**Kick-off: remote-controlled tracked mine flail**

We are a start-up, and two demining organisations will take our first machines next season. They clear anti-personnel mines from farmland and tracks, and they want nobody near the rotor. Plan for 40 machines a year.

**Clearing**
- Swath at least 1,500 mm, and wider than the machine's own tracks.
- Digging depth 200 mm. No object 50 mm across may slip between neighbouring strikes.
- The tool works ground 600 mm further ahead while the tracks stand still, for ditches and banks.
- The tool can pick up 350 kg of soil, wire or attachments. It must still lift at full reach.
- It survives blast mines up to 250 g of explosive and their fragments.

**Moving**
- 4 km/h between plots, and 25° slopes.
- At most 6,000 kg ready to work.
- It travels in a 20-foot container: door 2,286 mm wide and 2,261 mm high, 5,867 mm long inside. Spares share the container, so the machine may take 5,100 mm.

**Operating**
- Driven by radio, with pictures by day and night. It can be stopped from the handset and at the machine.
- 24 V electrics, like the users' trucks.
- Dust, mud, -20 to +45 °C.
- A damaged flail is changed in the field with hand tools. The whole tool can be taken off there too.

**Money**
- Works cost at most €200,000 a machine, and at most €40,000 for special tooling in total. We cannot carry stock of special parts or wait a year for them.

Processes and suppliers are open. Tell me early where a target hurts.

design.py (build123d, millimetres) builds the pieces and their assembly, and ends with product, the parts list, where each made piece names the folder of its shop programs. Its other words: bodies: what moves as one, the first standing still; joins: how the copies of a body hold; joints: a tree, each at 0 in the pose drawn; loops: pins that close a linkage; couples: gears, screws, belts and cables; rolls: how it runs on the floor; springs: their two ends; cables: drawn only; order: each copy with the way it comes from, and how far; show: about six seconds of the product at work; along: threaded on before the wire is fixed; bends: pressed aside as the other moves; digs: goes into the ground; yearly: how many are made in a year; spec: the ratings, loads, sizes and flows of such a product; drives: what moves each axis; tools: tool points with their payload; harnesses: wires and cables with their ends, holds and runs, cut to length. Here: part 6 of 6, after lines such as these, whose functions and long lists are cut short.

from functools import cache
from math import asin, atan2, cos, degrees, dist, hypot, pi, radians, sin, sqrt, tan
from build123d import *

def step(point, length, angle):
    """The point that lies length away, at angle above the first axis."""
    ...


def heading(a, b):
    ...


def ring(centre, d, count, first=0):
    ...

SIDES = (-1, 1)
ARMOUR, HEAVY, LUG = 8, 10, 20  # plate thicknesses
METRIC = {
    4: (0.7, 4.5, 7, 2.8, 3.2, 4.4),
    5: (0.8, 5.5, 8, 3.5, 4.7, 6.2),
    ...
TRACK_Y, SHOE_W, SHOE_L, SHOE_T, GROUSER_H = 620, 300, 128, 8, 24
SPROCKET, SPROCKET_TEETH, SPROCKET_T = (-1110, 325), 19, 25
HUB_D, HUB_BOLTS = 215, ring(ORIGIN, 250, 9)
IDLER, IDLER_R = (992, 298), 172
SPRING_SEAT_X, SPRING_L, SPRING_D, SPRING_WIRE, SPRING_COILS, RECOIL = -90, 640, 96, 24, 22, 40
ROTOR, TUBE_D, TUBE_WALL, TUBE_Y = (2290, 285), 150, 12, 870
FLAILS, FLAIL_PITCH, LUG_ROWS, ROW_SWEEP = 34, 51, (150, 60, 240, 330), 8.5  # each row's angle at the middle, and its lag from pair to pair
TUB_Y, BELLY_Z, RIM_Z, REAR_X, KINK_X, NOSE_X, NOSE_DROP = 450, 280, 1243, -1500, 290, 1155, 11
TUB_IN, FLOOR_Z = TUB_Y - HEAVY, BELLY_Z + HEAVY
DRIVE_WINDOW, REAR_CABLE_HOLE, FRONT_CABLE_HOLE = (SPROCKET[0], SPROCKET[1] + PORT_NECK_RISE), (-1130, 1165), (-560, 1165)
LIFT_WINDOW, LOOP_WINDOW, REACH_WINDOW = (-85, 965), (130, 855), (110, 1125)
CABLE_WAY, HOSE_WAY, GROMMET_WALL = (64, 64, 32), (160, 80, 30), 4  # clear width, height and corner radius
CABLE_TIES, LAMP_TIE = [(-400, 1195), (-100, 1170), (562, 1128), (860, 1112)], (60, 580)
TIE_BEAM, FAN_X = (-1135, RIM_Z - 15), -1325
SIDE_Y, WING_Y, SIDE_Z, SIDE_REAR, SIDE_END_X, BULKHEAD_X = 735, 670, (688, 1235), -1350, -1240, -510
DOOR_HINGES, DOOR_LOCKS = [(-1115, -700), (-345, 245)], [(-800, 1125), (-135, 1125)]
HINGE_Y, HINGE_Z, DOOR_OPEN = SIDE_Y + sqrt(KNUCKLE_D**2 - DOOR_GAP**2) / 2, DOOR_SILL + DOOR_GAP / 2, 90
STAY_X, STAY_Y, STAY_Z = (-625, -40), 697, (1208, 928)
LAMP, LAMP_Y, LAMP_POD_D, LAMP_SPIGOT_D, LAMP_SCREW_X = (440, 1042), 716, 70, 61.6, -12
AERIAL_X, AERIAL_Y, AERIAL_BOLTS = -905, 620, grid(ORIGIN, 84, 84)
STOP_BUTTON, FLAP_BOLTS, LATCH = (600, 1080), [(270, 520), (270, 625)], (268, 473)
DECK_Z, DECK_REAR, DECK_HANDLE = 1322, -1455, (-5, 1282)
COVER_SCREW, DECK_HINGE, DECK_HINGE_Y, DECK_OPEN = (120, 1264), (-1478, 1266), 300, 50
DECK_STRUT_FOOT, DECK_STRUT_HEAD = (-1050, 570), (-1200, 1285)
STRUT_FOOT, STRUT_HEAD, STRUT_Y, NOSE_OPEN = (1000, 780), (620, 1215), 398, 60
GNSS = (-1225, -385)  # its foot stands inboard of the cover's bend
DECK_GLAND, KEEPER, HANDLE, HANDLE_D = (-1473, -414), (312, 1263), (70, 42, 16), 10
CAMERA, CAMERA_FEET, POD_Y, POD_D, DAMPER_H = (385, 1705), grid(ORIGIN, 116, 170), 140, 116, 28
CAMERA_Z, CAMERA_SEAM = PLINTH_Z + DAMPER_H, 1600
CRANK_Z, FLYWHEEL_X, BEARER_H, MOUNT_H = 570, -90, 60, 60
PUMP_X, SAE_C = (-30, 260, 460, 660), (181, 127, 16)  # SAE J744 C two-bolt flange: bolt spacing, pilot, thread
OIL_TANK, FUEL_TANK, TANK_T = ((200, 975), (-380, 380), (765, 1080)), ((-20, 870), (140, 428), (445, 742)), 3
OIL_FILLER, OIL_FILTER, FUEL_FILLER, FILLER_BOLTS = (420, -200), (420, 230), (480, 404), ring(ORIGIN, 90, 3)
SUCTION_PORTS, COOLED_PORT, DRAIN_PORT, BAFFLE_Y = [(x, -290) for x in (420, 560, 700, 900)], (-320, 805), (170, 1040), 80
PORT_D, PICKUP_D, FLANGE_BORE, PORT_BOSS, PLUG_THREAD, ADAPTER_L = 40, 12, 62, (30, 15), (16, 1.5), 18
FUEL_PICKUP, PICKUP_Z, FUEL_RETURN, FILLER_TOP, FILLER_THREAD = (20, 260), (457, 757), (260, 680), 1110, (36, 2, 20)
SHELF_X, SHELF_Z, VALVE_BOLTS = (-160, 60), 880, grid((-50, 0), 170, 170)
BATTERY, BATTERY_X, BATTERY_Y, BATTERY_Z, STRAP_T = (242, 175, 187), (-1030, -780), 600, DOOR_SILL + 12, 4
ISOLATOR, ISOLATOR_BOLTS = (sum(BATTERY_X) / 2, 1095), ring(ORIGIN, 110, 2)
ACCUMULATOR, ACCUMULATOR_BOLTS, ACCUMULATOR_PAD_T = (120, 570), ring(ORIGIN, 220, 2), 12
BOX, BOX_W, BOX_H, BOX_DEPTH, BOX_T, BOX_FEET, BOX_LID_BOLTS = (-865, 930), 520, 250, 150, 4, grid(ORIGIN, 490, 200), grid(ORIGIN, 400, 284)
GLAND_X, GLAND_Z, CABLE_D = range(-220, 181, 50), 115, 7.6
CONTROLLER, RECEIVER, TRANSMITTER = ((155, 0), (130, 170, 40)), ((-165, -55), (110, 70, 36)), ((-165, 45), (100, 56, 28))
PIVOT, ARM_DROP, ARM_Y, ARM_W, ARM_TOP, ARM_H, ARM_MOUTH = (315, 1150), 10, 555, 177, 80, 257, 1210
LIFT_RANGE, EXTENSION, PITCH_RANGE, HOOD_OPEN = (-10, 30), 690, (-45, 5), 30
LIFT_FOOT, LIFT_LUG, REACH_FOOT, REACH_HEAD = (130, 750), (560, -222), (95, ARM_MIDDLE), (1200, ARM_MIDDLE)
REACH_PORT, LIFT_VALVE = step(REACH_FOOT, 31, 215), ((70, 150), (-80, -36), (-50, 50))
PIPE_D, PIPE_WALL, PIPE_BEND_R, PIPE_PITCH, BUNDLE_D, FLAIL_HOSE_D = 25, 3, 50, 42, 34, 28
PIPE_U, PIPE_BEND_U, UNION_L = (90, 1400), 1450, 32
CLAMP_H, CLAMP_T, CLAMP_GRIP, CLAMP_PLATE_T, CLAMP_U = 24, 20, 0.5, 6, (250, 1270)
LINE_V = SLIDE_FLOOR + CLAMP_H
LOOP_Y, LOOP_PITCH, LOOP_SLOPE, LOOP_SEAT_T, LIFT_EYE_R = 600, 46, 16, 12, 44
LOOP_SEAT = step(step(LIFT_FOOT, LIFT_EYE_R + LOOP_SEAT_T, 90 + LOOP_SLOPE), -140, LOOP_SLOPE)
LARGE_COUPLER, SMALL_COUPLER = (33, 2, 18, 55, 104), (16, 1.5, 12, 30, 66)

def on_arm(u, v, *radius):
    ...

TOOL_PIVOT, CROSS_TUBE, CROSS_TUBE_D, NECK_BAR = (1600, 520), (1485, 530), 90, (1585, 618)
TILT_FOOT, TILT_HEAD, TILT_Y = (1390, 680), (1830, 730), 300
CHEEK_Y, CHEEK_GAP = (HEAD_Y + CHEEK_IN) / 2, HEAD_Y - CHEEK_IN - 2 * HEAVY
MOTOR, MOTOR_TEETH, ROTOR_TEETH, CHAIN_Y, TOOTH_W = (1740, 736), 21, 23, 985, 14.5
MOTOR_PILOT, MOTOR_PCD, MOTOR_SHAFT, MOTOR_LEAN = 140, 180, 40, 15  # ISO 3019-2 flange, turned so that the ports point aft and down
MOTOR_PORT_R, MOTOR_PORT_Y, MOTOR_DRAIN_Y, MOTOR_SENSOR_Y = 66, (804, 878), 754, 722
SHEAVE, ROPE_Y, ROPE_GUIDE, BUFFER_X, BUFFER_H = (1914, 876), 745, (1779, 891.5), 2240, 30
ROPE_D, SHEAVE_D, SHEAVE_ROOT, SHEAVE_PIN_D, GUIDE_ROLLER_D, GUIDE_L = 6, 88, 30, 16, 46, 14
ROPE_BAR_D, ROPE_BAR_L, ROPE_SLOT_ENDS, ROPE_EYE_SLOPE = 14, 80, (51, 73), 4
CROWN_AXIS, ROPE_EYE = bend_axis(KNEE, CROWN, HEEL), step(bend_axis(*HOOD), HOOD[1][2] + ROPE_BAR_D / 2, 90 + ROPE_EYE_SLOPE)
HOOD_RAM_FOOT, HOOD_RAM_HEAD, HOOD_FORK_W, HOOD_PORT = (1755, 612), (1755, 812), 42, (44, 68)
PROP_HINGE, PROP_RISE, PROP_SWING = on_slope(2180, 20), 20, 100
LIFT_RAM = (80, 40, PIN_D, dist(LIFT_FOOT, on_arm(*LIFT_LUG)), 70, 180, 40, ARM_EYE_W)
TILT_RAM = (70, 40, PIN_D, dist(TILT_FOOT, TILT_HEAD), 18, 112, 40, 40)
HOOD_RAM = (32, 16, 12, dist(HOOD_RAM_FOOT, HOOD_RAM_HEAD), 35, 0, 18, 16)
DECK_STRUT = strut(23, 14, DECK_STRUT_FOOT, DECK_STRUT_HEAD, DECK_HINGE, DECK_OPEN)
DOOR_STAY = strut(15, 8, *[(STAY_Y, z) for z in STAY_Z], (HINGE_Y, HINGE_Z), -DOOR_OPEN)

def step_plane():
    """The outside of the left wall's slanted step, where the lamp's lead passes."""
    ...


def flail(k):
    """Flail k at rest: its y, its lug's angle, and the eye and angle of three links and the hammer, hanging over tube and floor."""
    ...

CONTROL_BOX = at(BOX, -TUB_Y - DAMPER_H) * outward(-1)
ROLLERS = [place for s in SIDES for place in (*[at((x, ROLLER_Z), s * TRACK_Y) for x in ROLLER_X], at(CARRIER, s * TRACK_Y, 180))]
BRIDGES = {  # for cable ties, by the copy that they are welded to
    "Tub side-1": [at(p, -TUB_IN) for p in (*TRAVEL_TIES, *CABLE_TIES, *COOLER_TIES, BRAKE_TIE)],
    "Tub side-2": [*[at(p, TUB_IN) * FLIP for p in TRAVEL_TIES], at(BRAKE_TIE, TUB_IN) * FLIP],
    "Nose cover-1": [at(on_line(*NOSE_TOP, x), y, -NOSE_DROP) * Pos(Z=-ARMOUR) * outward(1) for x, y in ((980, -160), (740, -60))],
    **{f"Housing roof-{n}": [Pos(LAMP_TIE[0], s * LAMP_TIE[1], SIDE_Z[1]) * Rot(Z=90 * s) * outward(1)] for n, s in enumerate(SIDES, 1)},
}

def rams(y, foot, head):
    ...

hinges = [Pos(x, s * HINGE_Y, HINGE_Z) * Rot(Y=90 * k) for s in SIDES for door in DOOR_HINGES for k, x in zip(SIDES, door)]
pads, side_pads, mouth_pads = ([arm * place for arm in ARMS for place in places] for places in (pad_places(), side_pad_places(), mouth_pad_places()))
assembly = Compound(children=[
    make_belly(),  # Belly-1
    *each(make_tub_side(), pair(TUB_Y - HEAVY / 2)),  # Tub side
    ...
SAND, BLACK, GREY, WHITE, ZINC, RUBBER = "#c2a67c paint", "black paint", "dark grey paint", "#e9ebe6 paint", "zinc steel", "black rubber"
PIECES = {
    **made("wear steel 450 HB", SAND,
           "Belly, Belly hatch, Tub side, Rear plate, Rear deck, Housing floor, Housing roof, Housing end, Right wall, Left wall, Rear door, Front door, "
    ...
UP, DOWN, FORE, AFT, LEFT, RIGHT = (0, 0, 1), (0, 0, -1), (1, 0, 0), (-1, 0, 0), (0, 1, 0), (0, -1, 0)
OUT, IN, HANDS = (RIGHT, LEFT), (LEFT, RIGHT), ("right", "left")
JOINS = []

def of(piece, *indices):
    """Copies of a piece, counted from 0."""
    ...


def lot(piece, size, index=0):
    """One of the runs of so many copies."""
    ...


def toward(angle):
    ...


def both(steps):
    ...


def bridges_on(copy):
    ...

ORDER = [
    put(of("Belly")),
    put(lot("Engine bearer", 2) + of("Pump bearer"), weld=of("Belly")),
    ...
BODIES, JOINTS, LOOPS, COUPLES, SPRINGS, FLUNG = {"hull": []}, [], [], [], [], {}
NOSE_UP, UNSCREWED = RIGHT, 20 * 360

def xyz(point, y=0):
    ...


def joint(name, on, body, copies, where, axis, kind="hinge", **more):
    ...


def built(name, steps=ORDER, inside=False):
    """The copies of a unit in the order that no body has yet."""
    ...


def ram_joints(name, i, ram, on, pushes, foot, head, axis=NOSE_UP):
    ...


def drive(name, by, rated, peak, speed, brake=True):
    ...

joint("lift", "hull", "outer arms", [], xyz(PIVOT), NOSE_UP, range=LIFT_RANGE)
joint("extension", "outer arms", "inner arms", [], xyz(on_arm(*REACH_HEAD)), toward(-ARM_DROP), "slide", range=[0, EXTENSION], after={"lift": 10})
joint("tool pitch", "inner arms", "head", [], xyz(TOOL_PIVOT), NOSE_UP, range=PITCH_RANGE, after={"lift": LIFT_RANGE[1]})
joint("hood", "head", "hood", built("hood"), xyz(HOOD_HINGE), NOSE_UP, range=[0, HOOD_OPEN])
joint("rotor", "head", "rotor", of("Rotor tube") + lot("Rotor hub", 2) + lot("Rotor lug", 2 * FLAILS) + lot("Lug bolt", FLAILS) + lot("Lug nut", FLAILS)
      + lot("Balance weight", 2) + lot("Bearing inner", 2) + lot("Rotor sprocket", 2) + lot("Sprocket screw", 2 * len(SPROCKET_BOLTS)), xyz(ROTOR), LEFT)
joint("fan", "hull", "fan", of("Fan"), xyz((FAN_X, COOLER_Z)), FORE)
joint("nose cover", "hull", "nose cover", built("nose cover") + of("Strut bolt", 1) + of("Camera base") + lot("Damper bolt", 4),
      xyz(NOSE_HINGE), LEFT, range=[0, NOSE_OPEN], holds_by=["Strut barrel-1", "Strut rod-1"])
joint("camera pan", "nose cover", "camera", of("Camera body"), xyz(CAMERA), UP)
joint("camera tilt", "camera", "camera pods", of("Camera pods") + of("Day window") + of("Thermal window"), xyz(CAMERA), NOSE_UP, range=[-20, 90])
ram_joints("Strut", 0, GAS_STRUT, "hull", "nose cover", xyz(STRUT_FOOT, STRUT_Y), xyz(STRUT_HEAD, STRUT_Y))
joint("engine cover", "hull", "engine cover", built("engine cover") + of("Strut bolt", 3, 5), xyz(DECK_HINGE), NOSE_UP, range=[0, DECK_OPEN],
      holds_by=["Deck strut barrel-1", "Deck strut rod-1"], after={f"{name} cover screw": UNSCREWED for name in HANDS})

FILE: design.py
for i, (s, name) in enumerate(zip(SIDES, HANDS)):
    y = s * TRACK_Y
    joint(f"{name} track", "hull", f"{name} sprocket", of("Travel hub", i) + of("Track sprocket", i) + lot("Hub bolt", len(HUB_BOLTS), i), xyz(SPROCKET, y), LEFT)
    joint(f"{name} recoil", "hull", f"{name} yoke", of("Idler yoke", i) + of("Track adjuster", i) + of("Recoil nut", i), xyz(IDLER, y), FORE, "slide", range=[-RECOIL, 0])
    joint(f"{name} idler", f"{name} yoke", f"{name} idler", of("Idler wheel", i), xyz(IDLER, y), LEFT)
    joint(f"{name} flail motor", "head", f"{name} motor shaft", of("Flail motor shaft", i) + of("Motor sprocket", i) + of("Shaft washer", i) + of("End bolt", 4 + i),
          xyz(MOTOR, s * CHAIN_Y), LEFT)
    joint(f"{name} sheave", "head", f"{name} sheave", of("Sheave", i), xyz(SHEAVE, s * ROPE_Y), LEFT)
    ram_joints("Lift", i, LIFT_RAM, "hull", "outer arms", xyz(LIFT_FOOT, s * ARM_Y), xyz(on_arm(*LIFT_LUG), s * ARM_Y))
    ram_joints("Tilt", i, TILT_RAM, "inner arms", "head", xyz(TILT_FOOT, s * TILT_Y), xyz(TILT_HEAD, s * TILT_Y))
    ram_joints("Deck strut", i, DECK_STRUT, "hull", "engine cover", xyz(DECK_STRUT_FOOT, s * STRUT_Y), xyz(DECK_STRUT_HEAD, s * STRUT_Y))
    joint(f"{name} cover screw", "hull", f"{name} cover screw", of("Cover screw", i), xyz(COVER_SCREW, s * TUB_Y), OUT[i], "screw",
          pitch=METRIC[8][0], range=[0, UNSCREWED], comes_out=True)
    joint(f"{name} guide roller", "head", f"{name} guide roller", of("Guide roller", i), xyz(ROPE_GUIDE, s * ROPE_Y), LEFT)
    joint(f"{name} hood ram", "head", f"{name} hood rod", of("Hood rod", i), xyz(HOOD_RAM_HEAD, s * ROPE_Y), UP, "slide", range=[-HOOD_RAM[4], 0])
    joint(f"{name} hood prop", "head", f"{name} hood prop", of("Hood prop", i), xyz(PROP_HINGE, s * CHEEK_Y), LEFT, range=[0, PROP_SWING], after={"hood": HOOD_OPEN})
    BODIES[f"tilt barrel {i + 1}"] += of("Tilt guard", i) + lot("Guard bolt", 2, i)
    BODIES["outer arms"] += (built(f"{name} outer arm") + of("Reach barrel", i) + of("Arm pin", i, i + 2)
                             + lot("Pin screw", 2, i) + lot("Pin screw", 2, i + 2) + lot("Mouth pad", 2, i) + lot("Pad shim", 2, 4 + i)
                             + lot("Mouth bolt", 2, i) + lot("Collar screw", 2, i) + lot("Pivot shim", 2, i))
    SPRINGS.append({"copy": f"Recoil spring-{i + 1}", "from": ["hull", [SPRING_SEAT_X, y, IDLER[1]]], "to": [f"{name} yoke", [SPRING_SEAT_X + SPRING_L, y, IDLER[1]]]})
    COUPLES += [
        {"follows": f"{name} idler", "drive": f"{name} track", "between": of("Idler wheel", i) + of("Track sprocket", i), "belt": f"Track chain-{i + 1}"},
        {"follows": f"{name} flail motor", "drive": "rotor", "between": of("Motor sprocket", i) + of("Rotor sprocket", i), "belt": f"Drive chain-{i + 1}"},
        {"follows": f"{name} hood ram", "drive": "hood", "ratio": -0.87, "cable": True},
    ]

for k, place in enumerate(ROLLERS):
    joint(f"roller {k + 1}", "hull", f"roller {k + 1}", of("Roller shell", k), place.position, LEFT)

for k in range(4):
    s, name, lock = SIDES[k // 2], f"door {k + 1}", f"lock {k + 1}"
    joint(lock, name, lock, of("Lock plug", k) + of("Lock cam", k) + of("Cam screw", k), xyz(DOOR_LOCKS[k % 2], s * SIDE_Y), NOSE_UP, range=[0, 90])
    joint(name, "hull", name, built(name) + of("Strut bolt", 7 + 2 * k), [DOOR_HINGES[k % 2][0], s * HINGE_Y, HINGE_Z], (-s, 0, 0), range=[0, DOOR_OPEN], after={lock: 90})
    ram_joints("Stay", k, DOOR_STAY, "hull", name, *[[STAY_X[k % 2], s * STAY_Y, z] for z in STAY_Z], FORE)

for k in range(FLAILS):
    y, before, hung = flail(k)
    on, members = "rotor", [[link] for link in lot("Flail link", 3, k)] + [of("Hammer", k) + of("Hammer pin", k)]
    for (eye, angle), copies in zip(hung, members):
        name = copies[0].lower().replace("-", " ")
        joint(name, on, name, copies, xyz(eye, y), NOSE_UP, slack=True)
        FLUNG[name], before, on = (before - angle + 180) % 360 - 180, angle, name

BODIES["inner arms"] = built("boom") + lot("Tool shim", 4)
BODIES["head"] = built("flail head") + lot("Tool pin", 2) + lot("Fork pin", 2, 2) + lot("Pin screw", 4, 4) + lot("Pin screw", 4, 6)

# ---------------------------------------------------------------- wiring
# Rails, all 24 V from two batteries in series and the engine's alternator, behind the isolator and its main fuse:
#   starter 300 A for seconds; outlet 12 A to the stop board, which fuses VIDEO 5 A, LOGIC 3 A, RADIO 2 A and RUN 7.5 A.
# RUN passes two force-guided relays in series. Each coil has its own loop from a safety output of the controller through one contact of
#   both stop buttons and of the receiver. The controller drops both outputs when RUN falls, and sets them again only on the operator's
#   reset and if the relays' break contacts (CHECK) show that both let go. RUN feeds the engine's run input and the valve block, so a stop
#   centres pumps and valves, sets the spring brakes and stops the engine.
# The valve block's CAN module drives its own sections (lift, extension, pitch, hood, fan), the flail pump, both travel pumps with
#   their brake valves and the lamps, and reads flail pressure, rotor speed and the strokes of lift, extension and pitch.
# Extension, pitch and rotor are each read at one of their two like units; the other's sensor is a capped spare.
# The camera head takes VIDEO and Ethernet from the video transmitter; pan, tilt and position pass between that and the controller by Ethernet.

SENSOR_CABLE = ("4x0.34 robot cable", 5)
BOOM_IN, ENGINE_IN = "Fork pin-6", "Engine bolt-1"  # the pumps are plumbed before the oil tank roofs them
FREE_LENGTHS = {
    "Battery link": [128], "Supply": [175, 545, 290, 290, 420], "Right stop": [295, 490], "Left stop": [300, 645, 290, 290, 445],
    "Controller supply": [140], "Video supply": [190], "Receiver supply": [240], "Stop check": [305], "Camera commands": [375],
    "Receiver bus": [355], "Engine bus": [130, 885], "Valve bus": [130, 475, 645], "Flail pump": [410], "Right pump": [495],
    "Left pump": [695], "Camera": [135, 840, 305, 685, 310, 535, 280, 520], "Control aerial": [210, 425, 290, 290, 585],
    "Video aerial": [300, 180], "GNSS aerial": [145, 735, 34, 785], "Right travel A": [1235, 500], "Right travel drain": [1312, 590],
    "Right travel B": [1280, 505], "Right travel brake": [1325, 605], "Left travel A": [1435, 500], "Left travel drain": [1510, 605],
    "Left travel B": [1475, 505], "Left travel brake": [1560, 590], "Coolant hot": [377], "Coolant cold": [323], "Charge air hot": [845],
    "Charge air cold": [522], "Charge suction 1": [450], "Charge suction 2": [440], "Charge suction 3": [410], "Gear pump suction": [421],
    "Case link 1": [325], "Case link 2": [325], "Return": [460], "Fan A": [870, 765], "Fan B": [855, 780], "Case drain": [995, 705],
    "Cooled oil": [700, 935], "Fuel feed": [720], "Fuel return": [735], "Battery plus": [195], "Battery minus": [195], "Starter": [1110],
    "Engine earth": [1240], "Right lamp": [675, 525], "Left lamp": [675, 525], "Right lift sensor": [915], "Left lift sensor": [915],
    "Extension sensor": [900], "Right service bundle": [365, 1840, 511, 511, 480, 545, 405, 330, 350, 345, 565, 320, 495, 310, 520],
    "Left service bundle": [365, 1840, 511, 511, 480, 545, 475, 330, 350, 345, 565, 320, 495, 310, 520], "Right flail feed A": [680, 1670],
    "Left flail feed A": [680, 1670], "Right flail feed B": [805, 1680], "Left flail feed B": [805, 1680], "Right flail motor A": [620],
    "Left flail motor A": [620], "Right flail motor B": [645], "Left flail motor B": [645], "Right lift A": [835], "Left lift A": [835],
    "Right lift B": [755], "Left lift B": [755], "Right extension A": [740], "Left extension A": [740], "Right extension B": [800],
    "Left extension B": [800], "Pressure": [1020], "Valve inlet": [725],
}


def in_box(x, y, z):
    return (CONTROL_BOX * Pos(x, y, z)).position


def socket(copy, by, where, out, **more):
    return {"on": copy, "by": by, "at": where, "out": out, "fitted_in_place": True, "keyed": "coding wedge and label", **more}


def unit_socket(copy, by, sizes, dx, dy):
    (x, y), (_, _, height) = sizes
    return socket(copy, by, in_box(x + dx, y + dy, BOX_T + height), RIGHT)


def header(ref):
    return {"board": "Stop board-1", "ref": ref, "fitted_in_place": True, "keyed": "coding pin"}


def gland(k, way=UP):
    return {"by": f"Gland-{k + 1}", "at": in_box(GLAND_X[k], BOX_H / 2 + 6, GLAND_Z), "along": way}


def bridge(owner, k, aside=0, way=1, d=CABLE_D):
    spot = Pos(8 * aside, 7 + d / 2, aside * (d / 2 + 3.7)) if aside else Pos(Y=d / 2 + 14.7)
    return {"tie": bridges_on(owner)[k], "at": (BRIDGES[owner][k] * spot).position, "along": BRIDGES[owner][k].x_axis.direction * way}


def through(hole, s, dx, dz, way=1):
    """Through a tub side, inward (1) or outward (-1)."""
    return [(hole[0] + dx, s * y, hole[1] + dz) for y in (TUB_Y + 30, TUB_IN - 30)][::way]


def over_engine(dx):
    ties = [{"tie": "Tie beam-1", "at": (TIE_BEAM[0] + dx, y, TIE_BEAM[1] - 19.5), "along": LEFT} for y in (-280, 0, 280)]
    return [*through(REAR_CABLE_HOLE, -1, dx, 10), *ties, *through(REAR_CABLE_HOLE, 1, dx, 10, -1)]


def cable(kind, d, start, end, cores=()):
    return {"kind": kind, "d": d, "from": start, "to": end, "cores": [[net, str(n), str(n), colour, amps] for n, (net, colour, amps) in enumerate(cores, 1)]}


def harness(name, a, b, way, kind, cores=(), d=CABLE_D, after="Aerial bolt-1", last_cover=None):
    """One cable, or loose wires if d is None, from end a past points and holds to end b. cores: (net, colour, amps), pin by pin."""
    lengths, holds = iter(FREE_LENGTHS.get(name, ())), {}
    runs = [["a", next(lengths, 0)]]
    for stop in way:
        if isinstance(stop, dict):
            holds[f"hold {len(holds) + 1}"] = stop
            runs[-1].append(f"hold {len(holds)}")
            runs.append([runs[-1][-1], next(lengths, 0)])
        else:
            runs[-1].append(stop)
    runs[-1] = {"via": [*runs[-1], "b"], "cover": last_cover} if last_cover else [*runs[-1], "b"]
    laid = {"name": name, "after": after, "ends": {"a": a, "b": b}, "holds": holds, "runs": runs}
    if d is None:
        return {**laid, "wires": [[net, f"a.{n}", f"b.{n}", f"{kind} {colour}", amps] for n, (net, colour, amps) in enumerate(cores, 1)]}
    return {**laid, "cables": [cable(kind, d, "a", "b", cores)]}


def pair_of(net, amps):
    return [(net, "red", amps), ("GND", "black", amps)]


def can_bus(name):
    return [(f"{name}_H", "yellow", 0.05), (f"{name}_L", "green", 0.05)]


def heavy_lead(name, net, colour, a, b, *way):
    return harness(name, a, b, way, "35 mm2", [(net, colour, 55)], None)


def post(i, dx, out):
    return socket(f"Battery-{i + 1}", "ring M8", (BATTERY_X[i] + dx, BATTERY_Y - 55, BATTERY_Z + BATTERY[2] + 12), out, row=UP)


def isolator_stud(dx, dz, out):
    return socket("Isolator-1", "ring M8", (ISOLATOR[0] + dx, TUB_Y + 55, ISOLATOR[1] + 45 * dz), out, row=(0, 0, dz))


def sensor_cable(name, net, a, b, *way):
    return harness(name, a, b, way, SENSOR_CABLE[0], sensor_cores(net), SENSOR_CABLE[1], BOOM_IN)


def sensor_cores(net):
    return pair_of("SENSOR", 0.05) + [(net, "white", 0.02)]


def sensor_input(k):
    return socket("Valve block-1", "M12 4", (65 - 40 * k, 0, SHELF_Z + 160), UP)


def arm_point(i, u, y, v):
    """y counts outboard from the arm's middle."""
    return xyz(on_arm(u, v), SIDES[i] * (ARM_Y + y))


def lift_port(i, up, off=0):
    """On the rear face of the lift cylinder's valve."""
    (rear, _), (inner, _), _ = LIFT_VALVE
    return (rams(ARM_Y + inner + 13, LIFT_FOOT, on_arm(*LIFT_LUG))[i] * Pos(rear - off, 0, up)).position


def lift_sensor_cable(i):
    s, port = SIDES[i], lift_port(i, 0)
    return sensor_cable(f"{HANDS[i].title()} lift sensor", f"STROKE{i + 1}", sensor_input(3 + i), socket(f"Lift barrel-{i + 1}", "M12 4", port, lift_port(i, 0, 1) - port),
                        (-80, 110 * s, 1150), (-95, 300 * s, 1070), (-85, 420 * s, 985), (-55, 478 * s, 915), (30, 484 * s, 810))


def pump_cable(name, copy, y, x, z, third):
    """Two cores each for the forward and reverse solenoids, and two for the pressure sensor or the brake valve."""
    wires = [f"{name} {use}{pole}" for use in ("A", "B", third) for pole in "+-"]
    return harness(name, socket("Valve block-1", "Deutsch 6", (85, y, SHELF_Z + 50), FORE), socket(copy, "Deutsch 6", (x, -45, z), RIGHT),
                   [(165, y, 870), (165, y - 50, 760), ((x + 165) / 2, -140, z)], "6x0.75 cable",
                   [(wire, colour, 0.6) for wire, colour in zip(wires, ("brown", "blue", "white", "black", "yellow", "grey"))], 7.2)


def lamp_cable(i):
    s, hole = SIDES[i], [step_plane().offset(off).origin for off in (14, -25)]
    way = [(-110, s * 150, 1150), (30, s * 350, 1130), (LAMP_TIE[0], s * TUB_Y, 1145), bridge(f"Housing roof-{i + 1}", 0, d=5.4), (140, s * 695, 1130),
           *[(p.X, s * p.Y, p.Z) for p in hole[::-1]]]
    return harness(f"{HANDS[i].title()} lamp", socket("Valve block-1", "Deutsch 2", (-135, s * 45, SHELF_Z + 160), UP),
                   socket(f"Lamp-{i + 1}", "lead", (LAMP[0] - 25, s * LAMP_Y, LAMP[1]), AFT), way, "2x0.75 cable", pair_of("LIGHT", 0.8), 5.4)


def stop_loops(k):
    """Both loops into their k-th pair of contacts, and out again."""
    return [(f"A{k}", "brown", 0.05), (f"B{k}", "white", 0.05), (f"B{k + 1}", "grey", 0.05), (f"A{k + 1}", "blue", 0.05)]


def stop_cable(i, ref, *way):
    button = socket(f"Stop button-{i + 1}", "Deutsch 4", (SIDE_END_X + 36, SIDES[i] * STOP_BUTTON[0], STOP_BUTTON[1]), FORE)
    return harness(f"{HANDS[i].title()} stop", header(ref), button, way, "4x0.75 cable", stop_loops(i))


def aerial_cable(name, a, copy, where, *way):
    return harness(name, a, socket(copy, "SMA", where, DOWN), way, "coax 50 ohm")


HARNESSES = [
    heavy_lead("Battery link", "MID", "black", post(0, 90, RIGHT), post(1, -90, RIGHT), (-905, 490, 986)),
    heavy_lead("Battery plus", "BAT+", "red", post(1, 90, AFT), isolator_stud(25, -1, FORE)),
    heavy_lead("Battery minus", "BAT-", "black", post(0, -90, FORE), isolator_stud(-25, -1, AFT)),
    heavy_lead("Starter", "+24V", "red", isolator_stud(25, 1, FORE), socket("Engine-1", "ring M8", (-480, 225, 575), LEFT, row=AFT),
               (-650, 520, 1155), *through(FRONT_CABLE_HOLE, 1, -12, 0), (-570, 400, 1060), (-520, 395, 800), (-480, 340, 620)),
    heavy_lead("Engine earth", "GND", "black", isolator_stud(-25, 1, LEFT), socket("Engine-1", "ring M8", (-270, 150, 720), UP, row=LEFT),
               (-860, 590, 1130), (-620, 560, 1155), *through(FRONT_CABLE_HOLE, 1, 12, 0), (-520, 400, 1060), (-400, 380, 900), (-280, 220, 830)),
    harness("Supply", header("J1"), socket("Isolator-1", "Deutsch 2", (ISOLATOR[0] - 42, TUB_Y + 40, ISOLATOR[1]), AFT),
            [gland(3), (-1020, -570, 1195), *over_engine(0), (-1085, 505, 1115)], "2x1.5 cable", pair_of("+24V", 9.3)),
    stop_cable(0, "J4", in_box(-10, -40, 120), gland(5), (-900, -670, 1160), (-1090, -660, 1120)),
    stop_cable(1, "J5", in_box(30, -40, 120), gland(6), (-880, -545, 1180), *over_engine(17), (-1085, 570, 1130)),
    harness("Controller supply", header("J3"), unit_socket("Controller-1", "Deutsch 3", CONTROLLER, -45, 0), [in_box(72, 0, 100)], "1.5 mm2",
            [("LOGIC", "red", 0.5), ("GND", "black", 6), ("RUN", "orange", 5.5)], None),
    harness("Video supply", header("J2"), unit_socket("Video transmitter-1", "Deutsch 2", TRANSMITTER, 15, 14), [in_box(-80, 40, 85)], "1 mm2", pair_of("VIDEO", 3.2), None),
    harness("Receiver supply", header("J6"), unit_socket("Receiver-1", "Deutsch 6", RECEIVER, 15, -18), [in_box(-60, -105, 95)], "0.5 mm2",
            stop_loops(2) + pair_of("RADIO", 0.2)[::-1], None, last_cover="sleeve"),
    harness("Stop check", header("J7"), unit_socket("Controller-1", "Deutsch 3", CONTROLLER, 0, -20), [in_box(-10, -58, 105), in_box(70, -25, 125), in_box(135, -22, 125)],
            "0.5 mm2", [*stop_loops(0)[:2], ("CHECK", "yellow", 0.01)], None),
    harness("Camera commands", unit_socket("Controller-1", "M12 4", CONTROLLER, -45, 65), unit_socket("Video transmitter-1", "M12 4", TRANSMITTER, -22, 15),
            [in_box(70, 65, 135), in_box(-140, 62, 130)], "4x0.14 screened twisted-pair cable",
            [(f"LAN{n}", colour, 0.02) for n, colour in enumerate(("yellow", "white", "orange", "blue"), 1)], 5),
    harness("Receiver bus", unit_socket("Receiver-1", "Deutsch 2", RECEIVER, 15, 15), unit_socket("Controller-1", "Deutsch 2", CONTROLLER, -45, -45),
            [in_box(-90, -40, 135), in_box(60, -45, 138)], "2x0.5 twisted cable", can_bus("RADIO"), 5),
    harness("Engine bus", unit_socket("Controller-1", "Deutsch 4", CONTROLLER, -25, 30), socket("Engine-1", "Deutsch 4", (-680, -195, 720), RIGHT),
            [gland(7), (-660, -570, 1150), *through(FRONT_CABLE_HOLE, -1, -14, -8), (-620, -320, 1060), (-670, -300, 800)],
            "4x1 screened cable", pair_of("RUN", 0.5) + can_bus("ENGINE")),
    harness("Valve bus", unit_socket("Controller-1", "Deutsch 4", CONTROLLER, 25, 30), socket("Valve block-1", "Deutsch 4", (-135, 0, SHELF_Z + 160), UP),
            [gland(8), (-620, -570, 1150), *through(FRONT_CABLE_HOLE, -1, 12, -8), bridge("Tub side-1", 2, -1), (-220, -330, 1190), (-140, -100, 1170)],
            "4x1 screened cable", pair_of("RUN", 5) + can_bus("VALVE")),
    pump_cable("Flail pump", "Flail pump-1", -45, PUMP_X[0] + 85, 715, "P"),
    pump_cable("Right pump", "Travel pump-1", -15, PUMP_X[1] + 85, 688, "BRAKE"),
    pump_cable("Left pump", "Travel pump-2", 15, PUMP_X[2] + 85, 688, "BRAKE"),
    lamp_cable(0),
    lamp_cable(1),
    *[lift_sensor_cable(i) for i in range(2)],
    sensor_cable("Extension sensor", "REACH", sensor_input(2), socket("Reach barrel-1", "M12 4", arm_point(0, REACH_PORT[0], 28, REACH_PORT[1]), toward(180 - ARM_DROP), after="Reach barrel-1"),
                 (0, -120, 1160), (70, -350, 1150), (85, -450, 1140), (130, -550, 1135), arm_point(0, -60, 28, REACH_PORT[1] + 5)),
    harness("Camera", unit_socket("Video transmitter-1", "M12 8", TRANSMITTER, 18, -19), socket("Camera base-1", "M12 8", (CAMERA[0], 0, CAMERA_Z), DOWN),
            [gland(2), (-900, -510, 1210), (-660, -520, 1205), *through(FRONT_CABLE_HOLE, -1, 0, 14), bridge("Tub side-1", 2, 1),
             *[bridge("Tub side-1", k) for k in (3, 4, 5)], (1080, -300, 1050), *[bridge("Nose cover-1", k, 0, -1) for k in (0, 1)],
             (480, 0, 1280), (CAMERA[0], 0, 1400)], "8x0.34 screened twisted-pair robot cable",
            pair_of("VIDEO", 1.3) * 2 + [(f"ETH{n}", colour, 0.02) for n, colour in enumerate(("white", "orange", "green", "blue"), 1)], after="Strut bolt-2"),
    aerial_cable("Control aerial", unit_socket("Receiver-1", "SMA", RECEIVER, -42, 15), "Whip aerial-1", (AERIAL_X, AERIAL_Y, RIM_Z),
                 gland(0), (-1125, -560, 1160), *over_engine(-17), (-1060, 590, 1150), (-950, 620, 1150)),
    aerial_cable("Video aerial", unit_socket("Video transmitter-1", "SMA", TRANSMITTER, -12, -14), "Mast-1", (AERIAL_X, -AERIAL_Y, RIM_Z),
                 in_box(-140, 10, 110), in_box(-50, 30, 135), gland(4)),
    harness("GNSS aerial", unit_socket("Video transmitter-1", "SMA", TRANSMITTER, -35, -14),
            socket("GNSS aerial-1", "SMA", (GNSS[0] + 15, GNSS[1], DECK_Z + 88), FORE, after="@engine cover"),
            [gland(1), (-1085, -550, 1140), *through(REAR_CABLE_HOLE, -1, 0, -14), (-1190, -355, 1150), (-1300, -405, 1150), (-1410, DECK_GLAND[1], 1150),
             {"by": f"Gland-{len(GLAND_X) + 1}", "at": (*DECK_GLAND, RIM_Z + 6), "along": UP}, {"at": (*DECK_GLAND, RIM_Z + 40), "along": UP},
             (-1430, -410, 1338), (-1230, -430, 1335),
             (-1060, -400, 1338), (-998, GNSS[1], 1395), (-1060, GNSS[1], 1430)], "coax 50 ohm", last_cover="conduit 10"),
]


# ---------------------------------------------------------------- hoses

# What each hose is, its outside and its bore
FLAIL_HOSE, TRAVEL_HOSE = ("four-spiral ISO 18752 420 bar", FLAIL_HOSE_D, 19), ("four-spiral ISO 18752 420 bar", 24, 16)
RAM_HOSE, HOOD_HOSE, FAN_HOSE, MAIN_HOSE = ("EN 857 2SC 400 bar", 14, 6), ("EN 857 1SC 225 bar", 12, 6), ("EN 857 2SC 330 bar", 18, 10), ("EN 857 2SC 275 bar", 20, 12)
DRAIN_HOSE, LINK_HOSE, RETURN_HOSE, COOLER_HOSE = ("EN 857 1SC 215 bar", 14, 8), ("EN 857 1SC 160 bar", 18, 12), ("EN 853 1SN 130 bar", 24, 16), ("EN 853 1SN 105 bar", 28, 19)
CHARGE_HOSE, SUCTION_HOSE, FUEL_HOSE = ("SAE 100R4 suction", 32, 19), ("SAE 100R4 suction", 38, 25), ("SAE J30 R7 fuel", 14, 8)
VALVE_SECTIONS, LOOP_AXIS, LOOP_R = ("fan", "lift", "extension", "pitch", "hood"), (-270, 945), 205
COOLANT_HOSE, AIR_HOSE = ("SAE J20 coolant", 50, 42), ("charge air 4 bar", 60, 52)


def hose_kind(article):
    rating, d, bore = article
    return f"black rubber hose {d}x{bore}, {rating}", d


def fitting(copy, port, onward):
    return {"on": copy, "by": "fitting", "at": port, "out": (Vector(*onward) - Vector(*port)).normalized()}


def hose(name, article, a, b, *way, first=(), after=BOOM_IN, guard=None):
    """A hose from copy a to copy b; its fittings point along the first and the last stretch. first: the ends that go on with their copies."""
    ends = [fitting(a, *way[:2]), fitting(b, *way[:-3:-1])]
    for k in first:
        ends[k]["after"] = ends[k]["on"]
    kind, d = hose_kind(article)
    return harness(name, *ends, way[1:-1], kind, d=d, after=after, last_cover=guard)


def handed(i, *way):
    """The left side's points on side i."""
    return [p if isinstance(p, (dict, str)) else [c * k for c, k in zip(p, (1, SIDES[i], 1))] for p in way]


def in_arm(y, v, *along):
    return [arm_point(1, u, y, v) for u in along]


def valve_port(section, level):
    return [(-95 + 40 * VALVE_SECTIONS.index(section), y, 925 + 55 * level) for y in (70, 150)]


def on_motor(y, sizes):
    """Up to the mouth of a coupler."""
    return [xyz(step(MOTOR, -MOTOR_PORT_R - sizes[4] - off, MOTOR_LEAN), y) for off in (30, 0)]


def to_loop(lane):
    """From the tub, through its window and aft to the loop's clamp; lanes count outboard from -1 to 1."""
    (x, z), r = LOOP_WINDOW, LOOP_Y - TUB_Y + lane * LOOP_PITCH
    x += lane * LOOP_PITCH
    return [(x, TUB_IN, z), (x - 0.3 * r, TUB_Y + 0.7 * r, z - 22 + 8 * lane)]


def loop_clamp(i, lane):
    return {"by": f"Loop clamp-{2 * i + 1}", "at": xyz(step(LOOP_SEAT, CLAMP_H, 90 + LOOP_SLOPE), SIDES[i] * (LOOP_Y + lane * LOOP_PITCH)), "along": toward(180 + LOOP_SLOPE)}


def round_loop(lane):
    """From the clamp aft, up and forward into the arm."""
    start, end = LOOP_Y + lane * LOOP_PITCH, ARM_Y + lane * PIPE_PITCH
    return [*[xyz(step(LOOP_AXIS, LOOP_R, 270 - 45 * k), start + (end - start) * k / 5) for k in range(5)], *in_arm(lane * PIPE_PITCH, LINE_V, -150)]


def service_bundle(i):
    """Pitch, hood and drain hoses and a sensor cable in one sleeve, from the tub through the loop and the arm to the neck."""
    s, name, n = SIDES[i], f"{HANDS[i].title()} service bundle", i + 1

    def on_tilt_barrel(along):
        return [xyz(step(TILT_FOOT, along - off, heading(TILT_FOOT, TILT_HEAD)), TILT_Y + 42 + off) for off in (35, 0)]

    hood_port = [(HOOD_RAM_FOOT[0] - HOOD_PORT[1] - SMALL_COUPLER[4] - off, ROPE_Y, HOOD_RAM_FOOT[1] + HOOD_PORT[0]) for off in (80, 0)]
    tank_port = [(OIL_TANK[0][0] - PORT_BOSS[1] - ADAPTER_L - off, *DRAIN_PORT) for off in (0, 30)]
    lines = {  # the hose, then the copy and the way in the tub, then the way and the copy at the neck
        "pitch A": (RAM_HOSE, "Valve block-1", valve_port("pitch", 0), [(1470, 500, 650), (1462, 430, 675), *on_tilt_barrel(160)], f"Tilt barrel-{n}"),
        "pitch B": (RAM_HOSE, "Valve block-1", valve_port("pitch", 1), [(1450, 505, 625), (1450, 420, 630), (1570, 395, 670), *on_tilt_barrel(330)], f"Tilt barrel-{n}"),
        "hood": (HOOD_HOSE, "Valve block-1", valve_port("hood", 0.5), [(1460, 590, 640), (1430, 655, 645), (1470, 725, 652), *hood_port], f"Small coupler-{n + 2}"),
        "drain": (DRAIN_HOSE, f"Tank adapter-{n + 1}", [*tank_port, (105, 200, 1000), (120, 250, 920)],
                  [(1445, 585, 630), (1405, 660, 635), (1450, 740, 660), *on_motor(MOTOR_DRAIN_Y, SMALL_COUPLER)], f"Small coupler-{n}"),
    }
    sensors = [("PITCH", socket("Tilt barrel-1", "M12 4", (rams(TILT_Y, TILT_FOOT, TILT_HEAD)[0] * Pos(240, -41, -9)).position, RIGHT),
                [(1470, 515, 675), (1455, 455, 715), (1580, 430, 715)]),
               ("SPEED", socket("Flail motor-2", "M12 4", xyz(step(MOTOR, -MOTOR_PORT_R, MOTOR_LEAN), MOTOR_SENSOR_Y), toward(180 + MOTOR_LEAN), after="Flail motor-2"),
                [(1465, 590, 660), (1425, 650, 665), (1470, 712, 675)])]
    net, sensor, to_sensor = sensors[i]
    ends, cables = {"sensor in": sensor_input(i), "sensor out": sensor}, [cable(*SENSOR_CABLE, "sensor in", "sensor out", sensor_cores(net))]
    holds = {"tub": {"at": (LOOP_WINDOW[0], 350 * s, LOOP_WINDOW[1] + 20), "along": (0, s, -0.3)}, "loop": loop_clamp(i, 0),
             **{key: {"by": f"Pipe clamp-{4 * i + 2 * k + 1}", "at": arm_point(i, CLAMP_U[k], 0, LINE_V), "along": toward(-ARM_DROP)} for k, key in enumerate(("tail", "mouth"))},
             "middle": {"tie": f"Flail pipe-{2 * i + 2}", "at": arm_point(i, sum(CLAMP_U) / 2, PIPE_PITCH - (PIPE_D + BUNDLE_D + 1) / 2, LINE_V), "along": toward(-ARM_DROP),
                        "after": f"Flail pipe-{2 * i + 2}"},
             "neck": {"tie": f"Neck bar-{n}", "at": xyz(step(NECK_BAR, BUNDLE_D / 2 + 0.5, 90), s * ARM_Y), "along": AFT}}
    sleeved = [("tub", *to_loop(0), "loop"), ("loop", *round_loop(0), "tail"), ("tail", "middle"), ("middle", "mouth"),
               ("mouth", *[arm_point(1, u, 0, v) for u, v in ring((1400, -212), 176, 8, 90)[:3:-1]], "neck")]
    branches = [("sensor in", (60, 110, 1150), (95, 240, 1010), "tub"), ("neck", *to_sensor, "sensor out")]
    for line, (article, source, in_tub, at_neck, user) in lines.items():
        ends.update({f"{line} in": fitting(source, *handed(i, *in_tub[:2])), f"{line} out": fitting(user, *handed(i, *at_neck[:-3:-1]))})
        if "coupler" in user:
            ends[f"{line} out"]["after"] = user
        cables.append(cable(*hose_kind(article), f"{line} in", f"{line} out"))
        branches += [(f"{line} in", *in_tub[1:], "tub"), ("neck", *at_neck[:-1], f"{line} out")]
    lengths = iter(FREE_LENGTHS.get(name, ()))
    runs = [[start, next(lengths, 0), *handed(i, *way)] for start, *way in sleeved + branches]
    runs[:len(sleeved)] = [{"via": run, "cover": "sleeve"} for run in runs[:len(sleeved)]]
    return {"name": name, "after": BOOM_IN, "ends": ends, "holds": holds, "runs": runs, "cables": cables}


def side_hoses(i):
    def run(name, article, a, b, *way, **more):
        a, b = (copy if copy[-1].isdigit() else f"{copy}-{i + 1}" for copy in (a, b))
        return hose(f"{HANDS[i].title()} {name}", article, a, b, *handed(i, *way), **more)

    def on_neck(k, angle):
        return [xyz(step(DRIVE_WINDOW, CABLE_WAY[2] + off, angle), 415 - 38 * k) for off in (40, 0)]

    tub, hoses = f"Tub side-{i + 1}", [service_bundle(i)]
    for k, (way, lane) in enumerate(zip("AB", SIDES)):
        port, low, pipe_y, n = PUMP_X[1 + i], 32 * k, lane * PIPE_PITCH, 2 * i + k + 1
        pump_x, bight = 115 + 45 * k, (ARM_Y + pipe_y + MOTOR_PORT_Y[k]) / 2
        hoses += [
            run(f"travel {way}", TRAVEL_HOSE, "Travel pump", "Travel motor", *[(port + 55 + 45 * k, 15, z) for z in (475, 440)], (port + 10 + 45 * k, 70, 345), (130, 135 + low, 325 + low),
                (-40, 150 + low / 2, 330 + low), (-140, 300, 370 + low), (-260, 400, 390 + low), bridge(tub, k, 0, -1, 24), (-950, 412 - 30 * k, 425 + low / 2), *on_neck(k, 35), after=ENGINE_IN),
            run(f"travel {('drain', 'brake')[k]}", DRAIN_HOSE, "Travel pump", "Travel motor", *[(port + 150, 15 - 30 * k, z) for z in (475, 450)], (port + 110, 90, 400 - 20 * k),
                (130, 150 + 20 * k, 405), (-45, 165 + 10 * k, 400 + 20 * k), (-110, 300, 440 + 20 * k), (-230, 400, 490 + 20 * k),
                bridge(tub, -1, (1 - 2 * k) * SIDES[i], -1, 14), (-1020, 412 - 30 * k, 495), *on_neck(k, 100), first=[1], after=ENGINE_IN),
            run(f"flail feed {way}", FLAIL_HOSE, "Flail pump-1", f"Pipe union-{n}", (pump_x, 66, 688), (pump_x, 86, 720), (92 + 80 * k, 220, 845),
                *to_loop(lane), loop_clamp(i, lane), *round_loop(lane), *in_arm(pipe_y, LINE_V, PIPE_U[0] - UNION_L), first=[1], guard="spiral"),
            run(f"flail motor {way}", FLAIL_HOSE, f"Pipe union-{n + 4}", f"Large coupler-{n}", *in_arm(pipe_y, LINE_V - 2 * PIPE_BEND_R, PIPE_U[1] - UNION_L, 1300),
                (1412, bight - 100, 712 + 18 * k), (1370, bight, 685 + 35 * k), (1412, bight + 100, 670 + 20 * k), *on_motor(MOTOR_PORT_Y[k], LARGE_COUPLER), guard="spiral"),
            run(f"lift {way}", RAM_HOSE, "Valve block-1", "Lift barrel", *valve_port("lift", k), (-100 + 35 * k, 400, 965 + 20 * k), (-80 + 45 * k, 478, 905 + 25 * k),
                (10 + 30 * k, 484, 795 + 30 * k), *[lift_port(1, 36 * lane, off) for off in (60, 0)]),
            run(f"extension {way}", RAM_HOSE, "Valve block-1", "Reach barrel", *valve_port("extension", 1 - k), (80 - 40 * k, 310, 1090 - 30 * k), (150 - 35 * k, TUB_Y, 1118),
                *in_arm(38 * k - 46, REACH_PORT[1], -70, REACH_PORT[0]), first=[1]),
        ]
    return hoses


def suction_hose(k, name, article, copy, port):
    (x, y), foot = SUCTION_PORTS[k], OIL_TANK[2][0] - HEAVY - 20
    return hose(name, article, f"Tank strainer-{k + 1}", copy, (x, y, foot), (x, y, foot - 50), ((x + port[0]) / 2, y + 55, 575), (port[0], port[1] - 50, port[2]), port, first=[0])


HARNESSES += [
    *both(side_hoses),
    hose("Coolant hot", COOLANT_HOSE, "Cooler-1", "Engine-1", (-1370, 185, 1135), (-1290, 185, 1135), (-1120, 70, 1050), (-1060, 70, 1050)),
    hose("Coolant cold", COOLANT_HOSE, "Cooler-1", "Engine-1", (-1370, -240, 540), (-1290, -240, 540), (-1120, -175, 540), (-1060, -175, 540)),
    hose("Charge air hot", AIR_HOSE, "Engine-1", "Cooler-1", (-565, 190, 1150), (-700, 190, 1150), (-1080, 215, 1155), (-1300, 280, 1160), (-1370, 280, 1160)),
    hose("Charge air cold", AIR_HOSE, "Cooler-1", "Engine-1", (-1370, -320, 1080), (-1250, -320, 1080), (-1000, -255, 1045), (-860, -255, 1045)),

    suction_hose(0, "Charge suction 1", CHARGE_HOSE, "Flail pump-1", (200, -75, 520)),
    *[suction_hose(k, f"Charge suction {k + 1}", CHARGE_HOSE, f"Travel pump-{k}", (PUMP_X[k] + 110, -58, 525)) for k in (1, 2)],
    suction_hose(3, "Gear pump suction", SUCTION_HOSE, "Gear pump-1", (745, -50, 555)),
    *[hose(f"Case link {k + 1}", LINK_HOSE, f"Travel pump-{k + 1}", copy, (x + 75, -58, 625), (x + 75, -100, 625), (x + 55, -160, 628), (x - 55, -160, 628), (x - 75, -110, 625), (x - 75, y, 625), after=ENGINE_IN)
      for k, (copy, x, y) in enumerate(zip(("Flail pump-1", "Travel pump-1"), PUMP_X[1:], (-75, -58)))],
    hose("Pressure", MAIN_HOSE, "Gear pump-1", "Accumulator-1", (785, 0, CRANK_Z), (815, 0, CRANK_Z), (885, -100, 540), (780, -300, 490), (450, -370, 540),
         *[(ACCUMULATOR[0] + dx, -365, ACCUMULATOR[1]) for dx in (160, 95)], after=ENGINE_IN),
    hose("Valve inlet", MAIN_HOSE, "Accumulator-1", "Valve block-1", *[(ACCUMULATOR[0] - dx, -365, ACCUMULATOR[1]) for dx in (95, 150)], (-170, -300, 700), (-215, -255, 860),
         (-170, -215, 950), (-135, -130, 960), (-135, -70, 960), first=[0]),
    hose("Return", RETURN_HOSE, "Valve block-1", "Return filter-1", (85, 35, 1010), (105, 35, 1010), (180, 100, 1130), (300, OIL_FILTER[1], 1150), (385, OIL_FILTER[1], 1150)),
    *[hose(f"Fan {port}", FAN_HOSE, "Valve block-1", "Cooler-1", (-95, -70, z), (-95, -200, z), (-180, -345, z + 10), (-330, -385, z), bridge("Tub side-1", 6, aside, -1, 18), (-1000, -360, z),
           (-1100, -220, z - 80), (-1150, -20, z - 117), (-1180, -20, z - 117)) for port, z, aside in (("A", 925, -1), ("B", 980, 1))],
    hose("Case drain", COOLER_HOSE, "Flail pump-1", "Cooler-1", (60, -75, 500), (60, -200, 500), (-200, -385, 540), bridge("Tub side-1", 7, 0, -1, 28), (-1050, -355, 635),
         (-1250, -360, 660), (-1370, -360, 660), after=ENGINE_IN),
    hose("Cooled oil", COOLER_HOSE, "Cooler-1", "Tank diffuser-1", (-1370, -360, 860), (-1250, -360, 860), (-1050, -355, 855), bridge("Tub side-1", 8, 0, 1, 28), (100, *COOLED_PORT),
         (OIL_TANK[0][0], *COOLED_PORT)),
    hose("Fuel feed", FUEL_HOSE, "Fuel pickup-1", "Engine-1", (*FUEL_PICKUP, PICKUP_Z[1]), (*FUEL_PICKUP, 790), (-40, 200, 845), (-130, 100, 820), (-175, -150, 815),
         (-245, -190, 730), (-283, -190, 730)),
    hose("Fuel return", FUEL_HOSE, "Tank adapter-1", "Engine-1", (FUEL_TANK[0][0] - PORT_BOSS[1] - ADAPTER_L, *FUEL_RETURN), (-85, *FUEL_RETURN), (-145, 215, 770), (-160, 100, 845),
         (-175, -150, 840), (-245, -190, 755), (-283, -190, 755)),
]


def hood_rope(i):
    """From the cylinder over the guide roller and under the sheave to the hood's eye: body, point and direction in the side view.
    A 6 x 36 steel wire rope; its swaged ends are left out"""
    way = [(f"{HANDS[i]} hood rod", step(HOOD_RAM_HEAD, 11, 90), 90), *[("head", step(ROPE_GUIDE, (GUIDE_ROLLER_D + ROPE_D + 1) / 2, a), a - 90) for a in (180, 150, 120, 90, 60)],
           *[("head", step(SHEAVE, SHEAVE_ROOT + (ROPE_D + 1) / 2, a), a + 90) for a in (240, 257, 274)],
           *[("hood", step(ROPE_EYE, k * ROPE_BAR_D * 0.6, ROPE_EYE_SLOPE), ROPE_EYE_SLOPE) for k in SIDES]]
    return {"d": ROPE_D, "finish": SAND, "through": [[body, xyz(point, SIDES[i] * ROPE_Y), toward(angle)] for body, point, angle in way]}


product = {
    "name": "DOK-ING MV-4 remote-controlled tracked demining robot with flail",
    "yearly": 40,
    "pieces": PIECES,
    "bodies": BODIES,
    "joins": JOINS,
    "joints": JOINTS,
    "loops": LOOPS,
    "couples": COUPLES,
    "springs": SPRINGS,
    "bends": [of("Cover latch", i) + of("Latch keeper", i) for i in range(2)],
    "rolls": {"along": FORE, "wheels": []},
    "digs": [copy for name in FLUNG for copy in BODIES[name]],
    # Cylinders and fan are rated at 180 bar, at their worst lever, with relief at 210; holding valves and closed spools are their brakes.
    # The tracks are rated at 280 bar and the flail at 330, with relief at 420. Each drive chain carries 45 kW, and is good for 67.
    # Lift, extension, pitch, hood and rotor each have two like units; the right one is named with the rating of both
    "drives": [
        *[drive(f"{name} track", of("Travel motor", i) + of("Travel hub", i), 4300, 6000, 390) for i, name in enumerate(HANDS)],
        drive("lift", ["Lift barrel-1", "Lift rod-1"], 50300, 58700, 10),
        drive("extension", ["Reach barrel-1", "Reach rod-1"], 66000, 78000, 100),
        drive("tool pitch", ["Tilt barrel-1", "Tilt rod-1"], 7900, 9200, 15),
        drive("hood", ["Hood barrel-1", "Hood rod-1"], 850, 1000, 20),
        drive("rotor", ["Flail motor-1", "Flail motor shaft-1"], 950, 1200, 5400, brake=False),
        drive("fan", ["Cooler-1", "Fan-1"], 30, 35, 13200, brake=False),
        drive("camera pan", ["Camera base-1", "Camera body-1"], 12, 20, 60),
        drive("camera tilt", ["Camera body-1", "Camera pods-1"], 12, 20, 40),
    ],
    "tools": [{"on": "Rotor tube-1", "at": xyz(ROTOR), "payload_kg": 350}],
    "cables": [hood_rope(0), hood_rope(1)],
    "harnesses": HARNESSES,
    "order": ORDER,
    "show": [
        {"move": {"lift": 22, "tool pitch": -14, "camera pan": -50, "camera tilt": 15}, "seconds": 1.5},
        {"move": {"extension": 400, "hood": 20, **FLUNG}, "seconds": 1},
        {"move": {"rotor": 360, "lift": 7, "tool pitch": -5, "hood": 0, "camera pan": 0, "camera tilt": -15}, "seconds": 1.5},
        {"move": {"rotor": 1440, "roll": 500, "right track": 137, "left track": 137, "fan": 1440}, "seconds": 2.5, "steady": True},
    ],
    "spec": {"grams": 5_160_000, "size": [4610, 2080, None], "volts": 24},
}
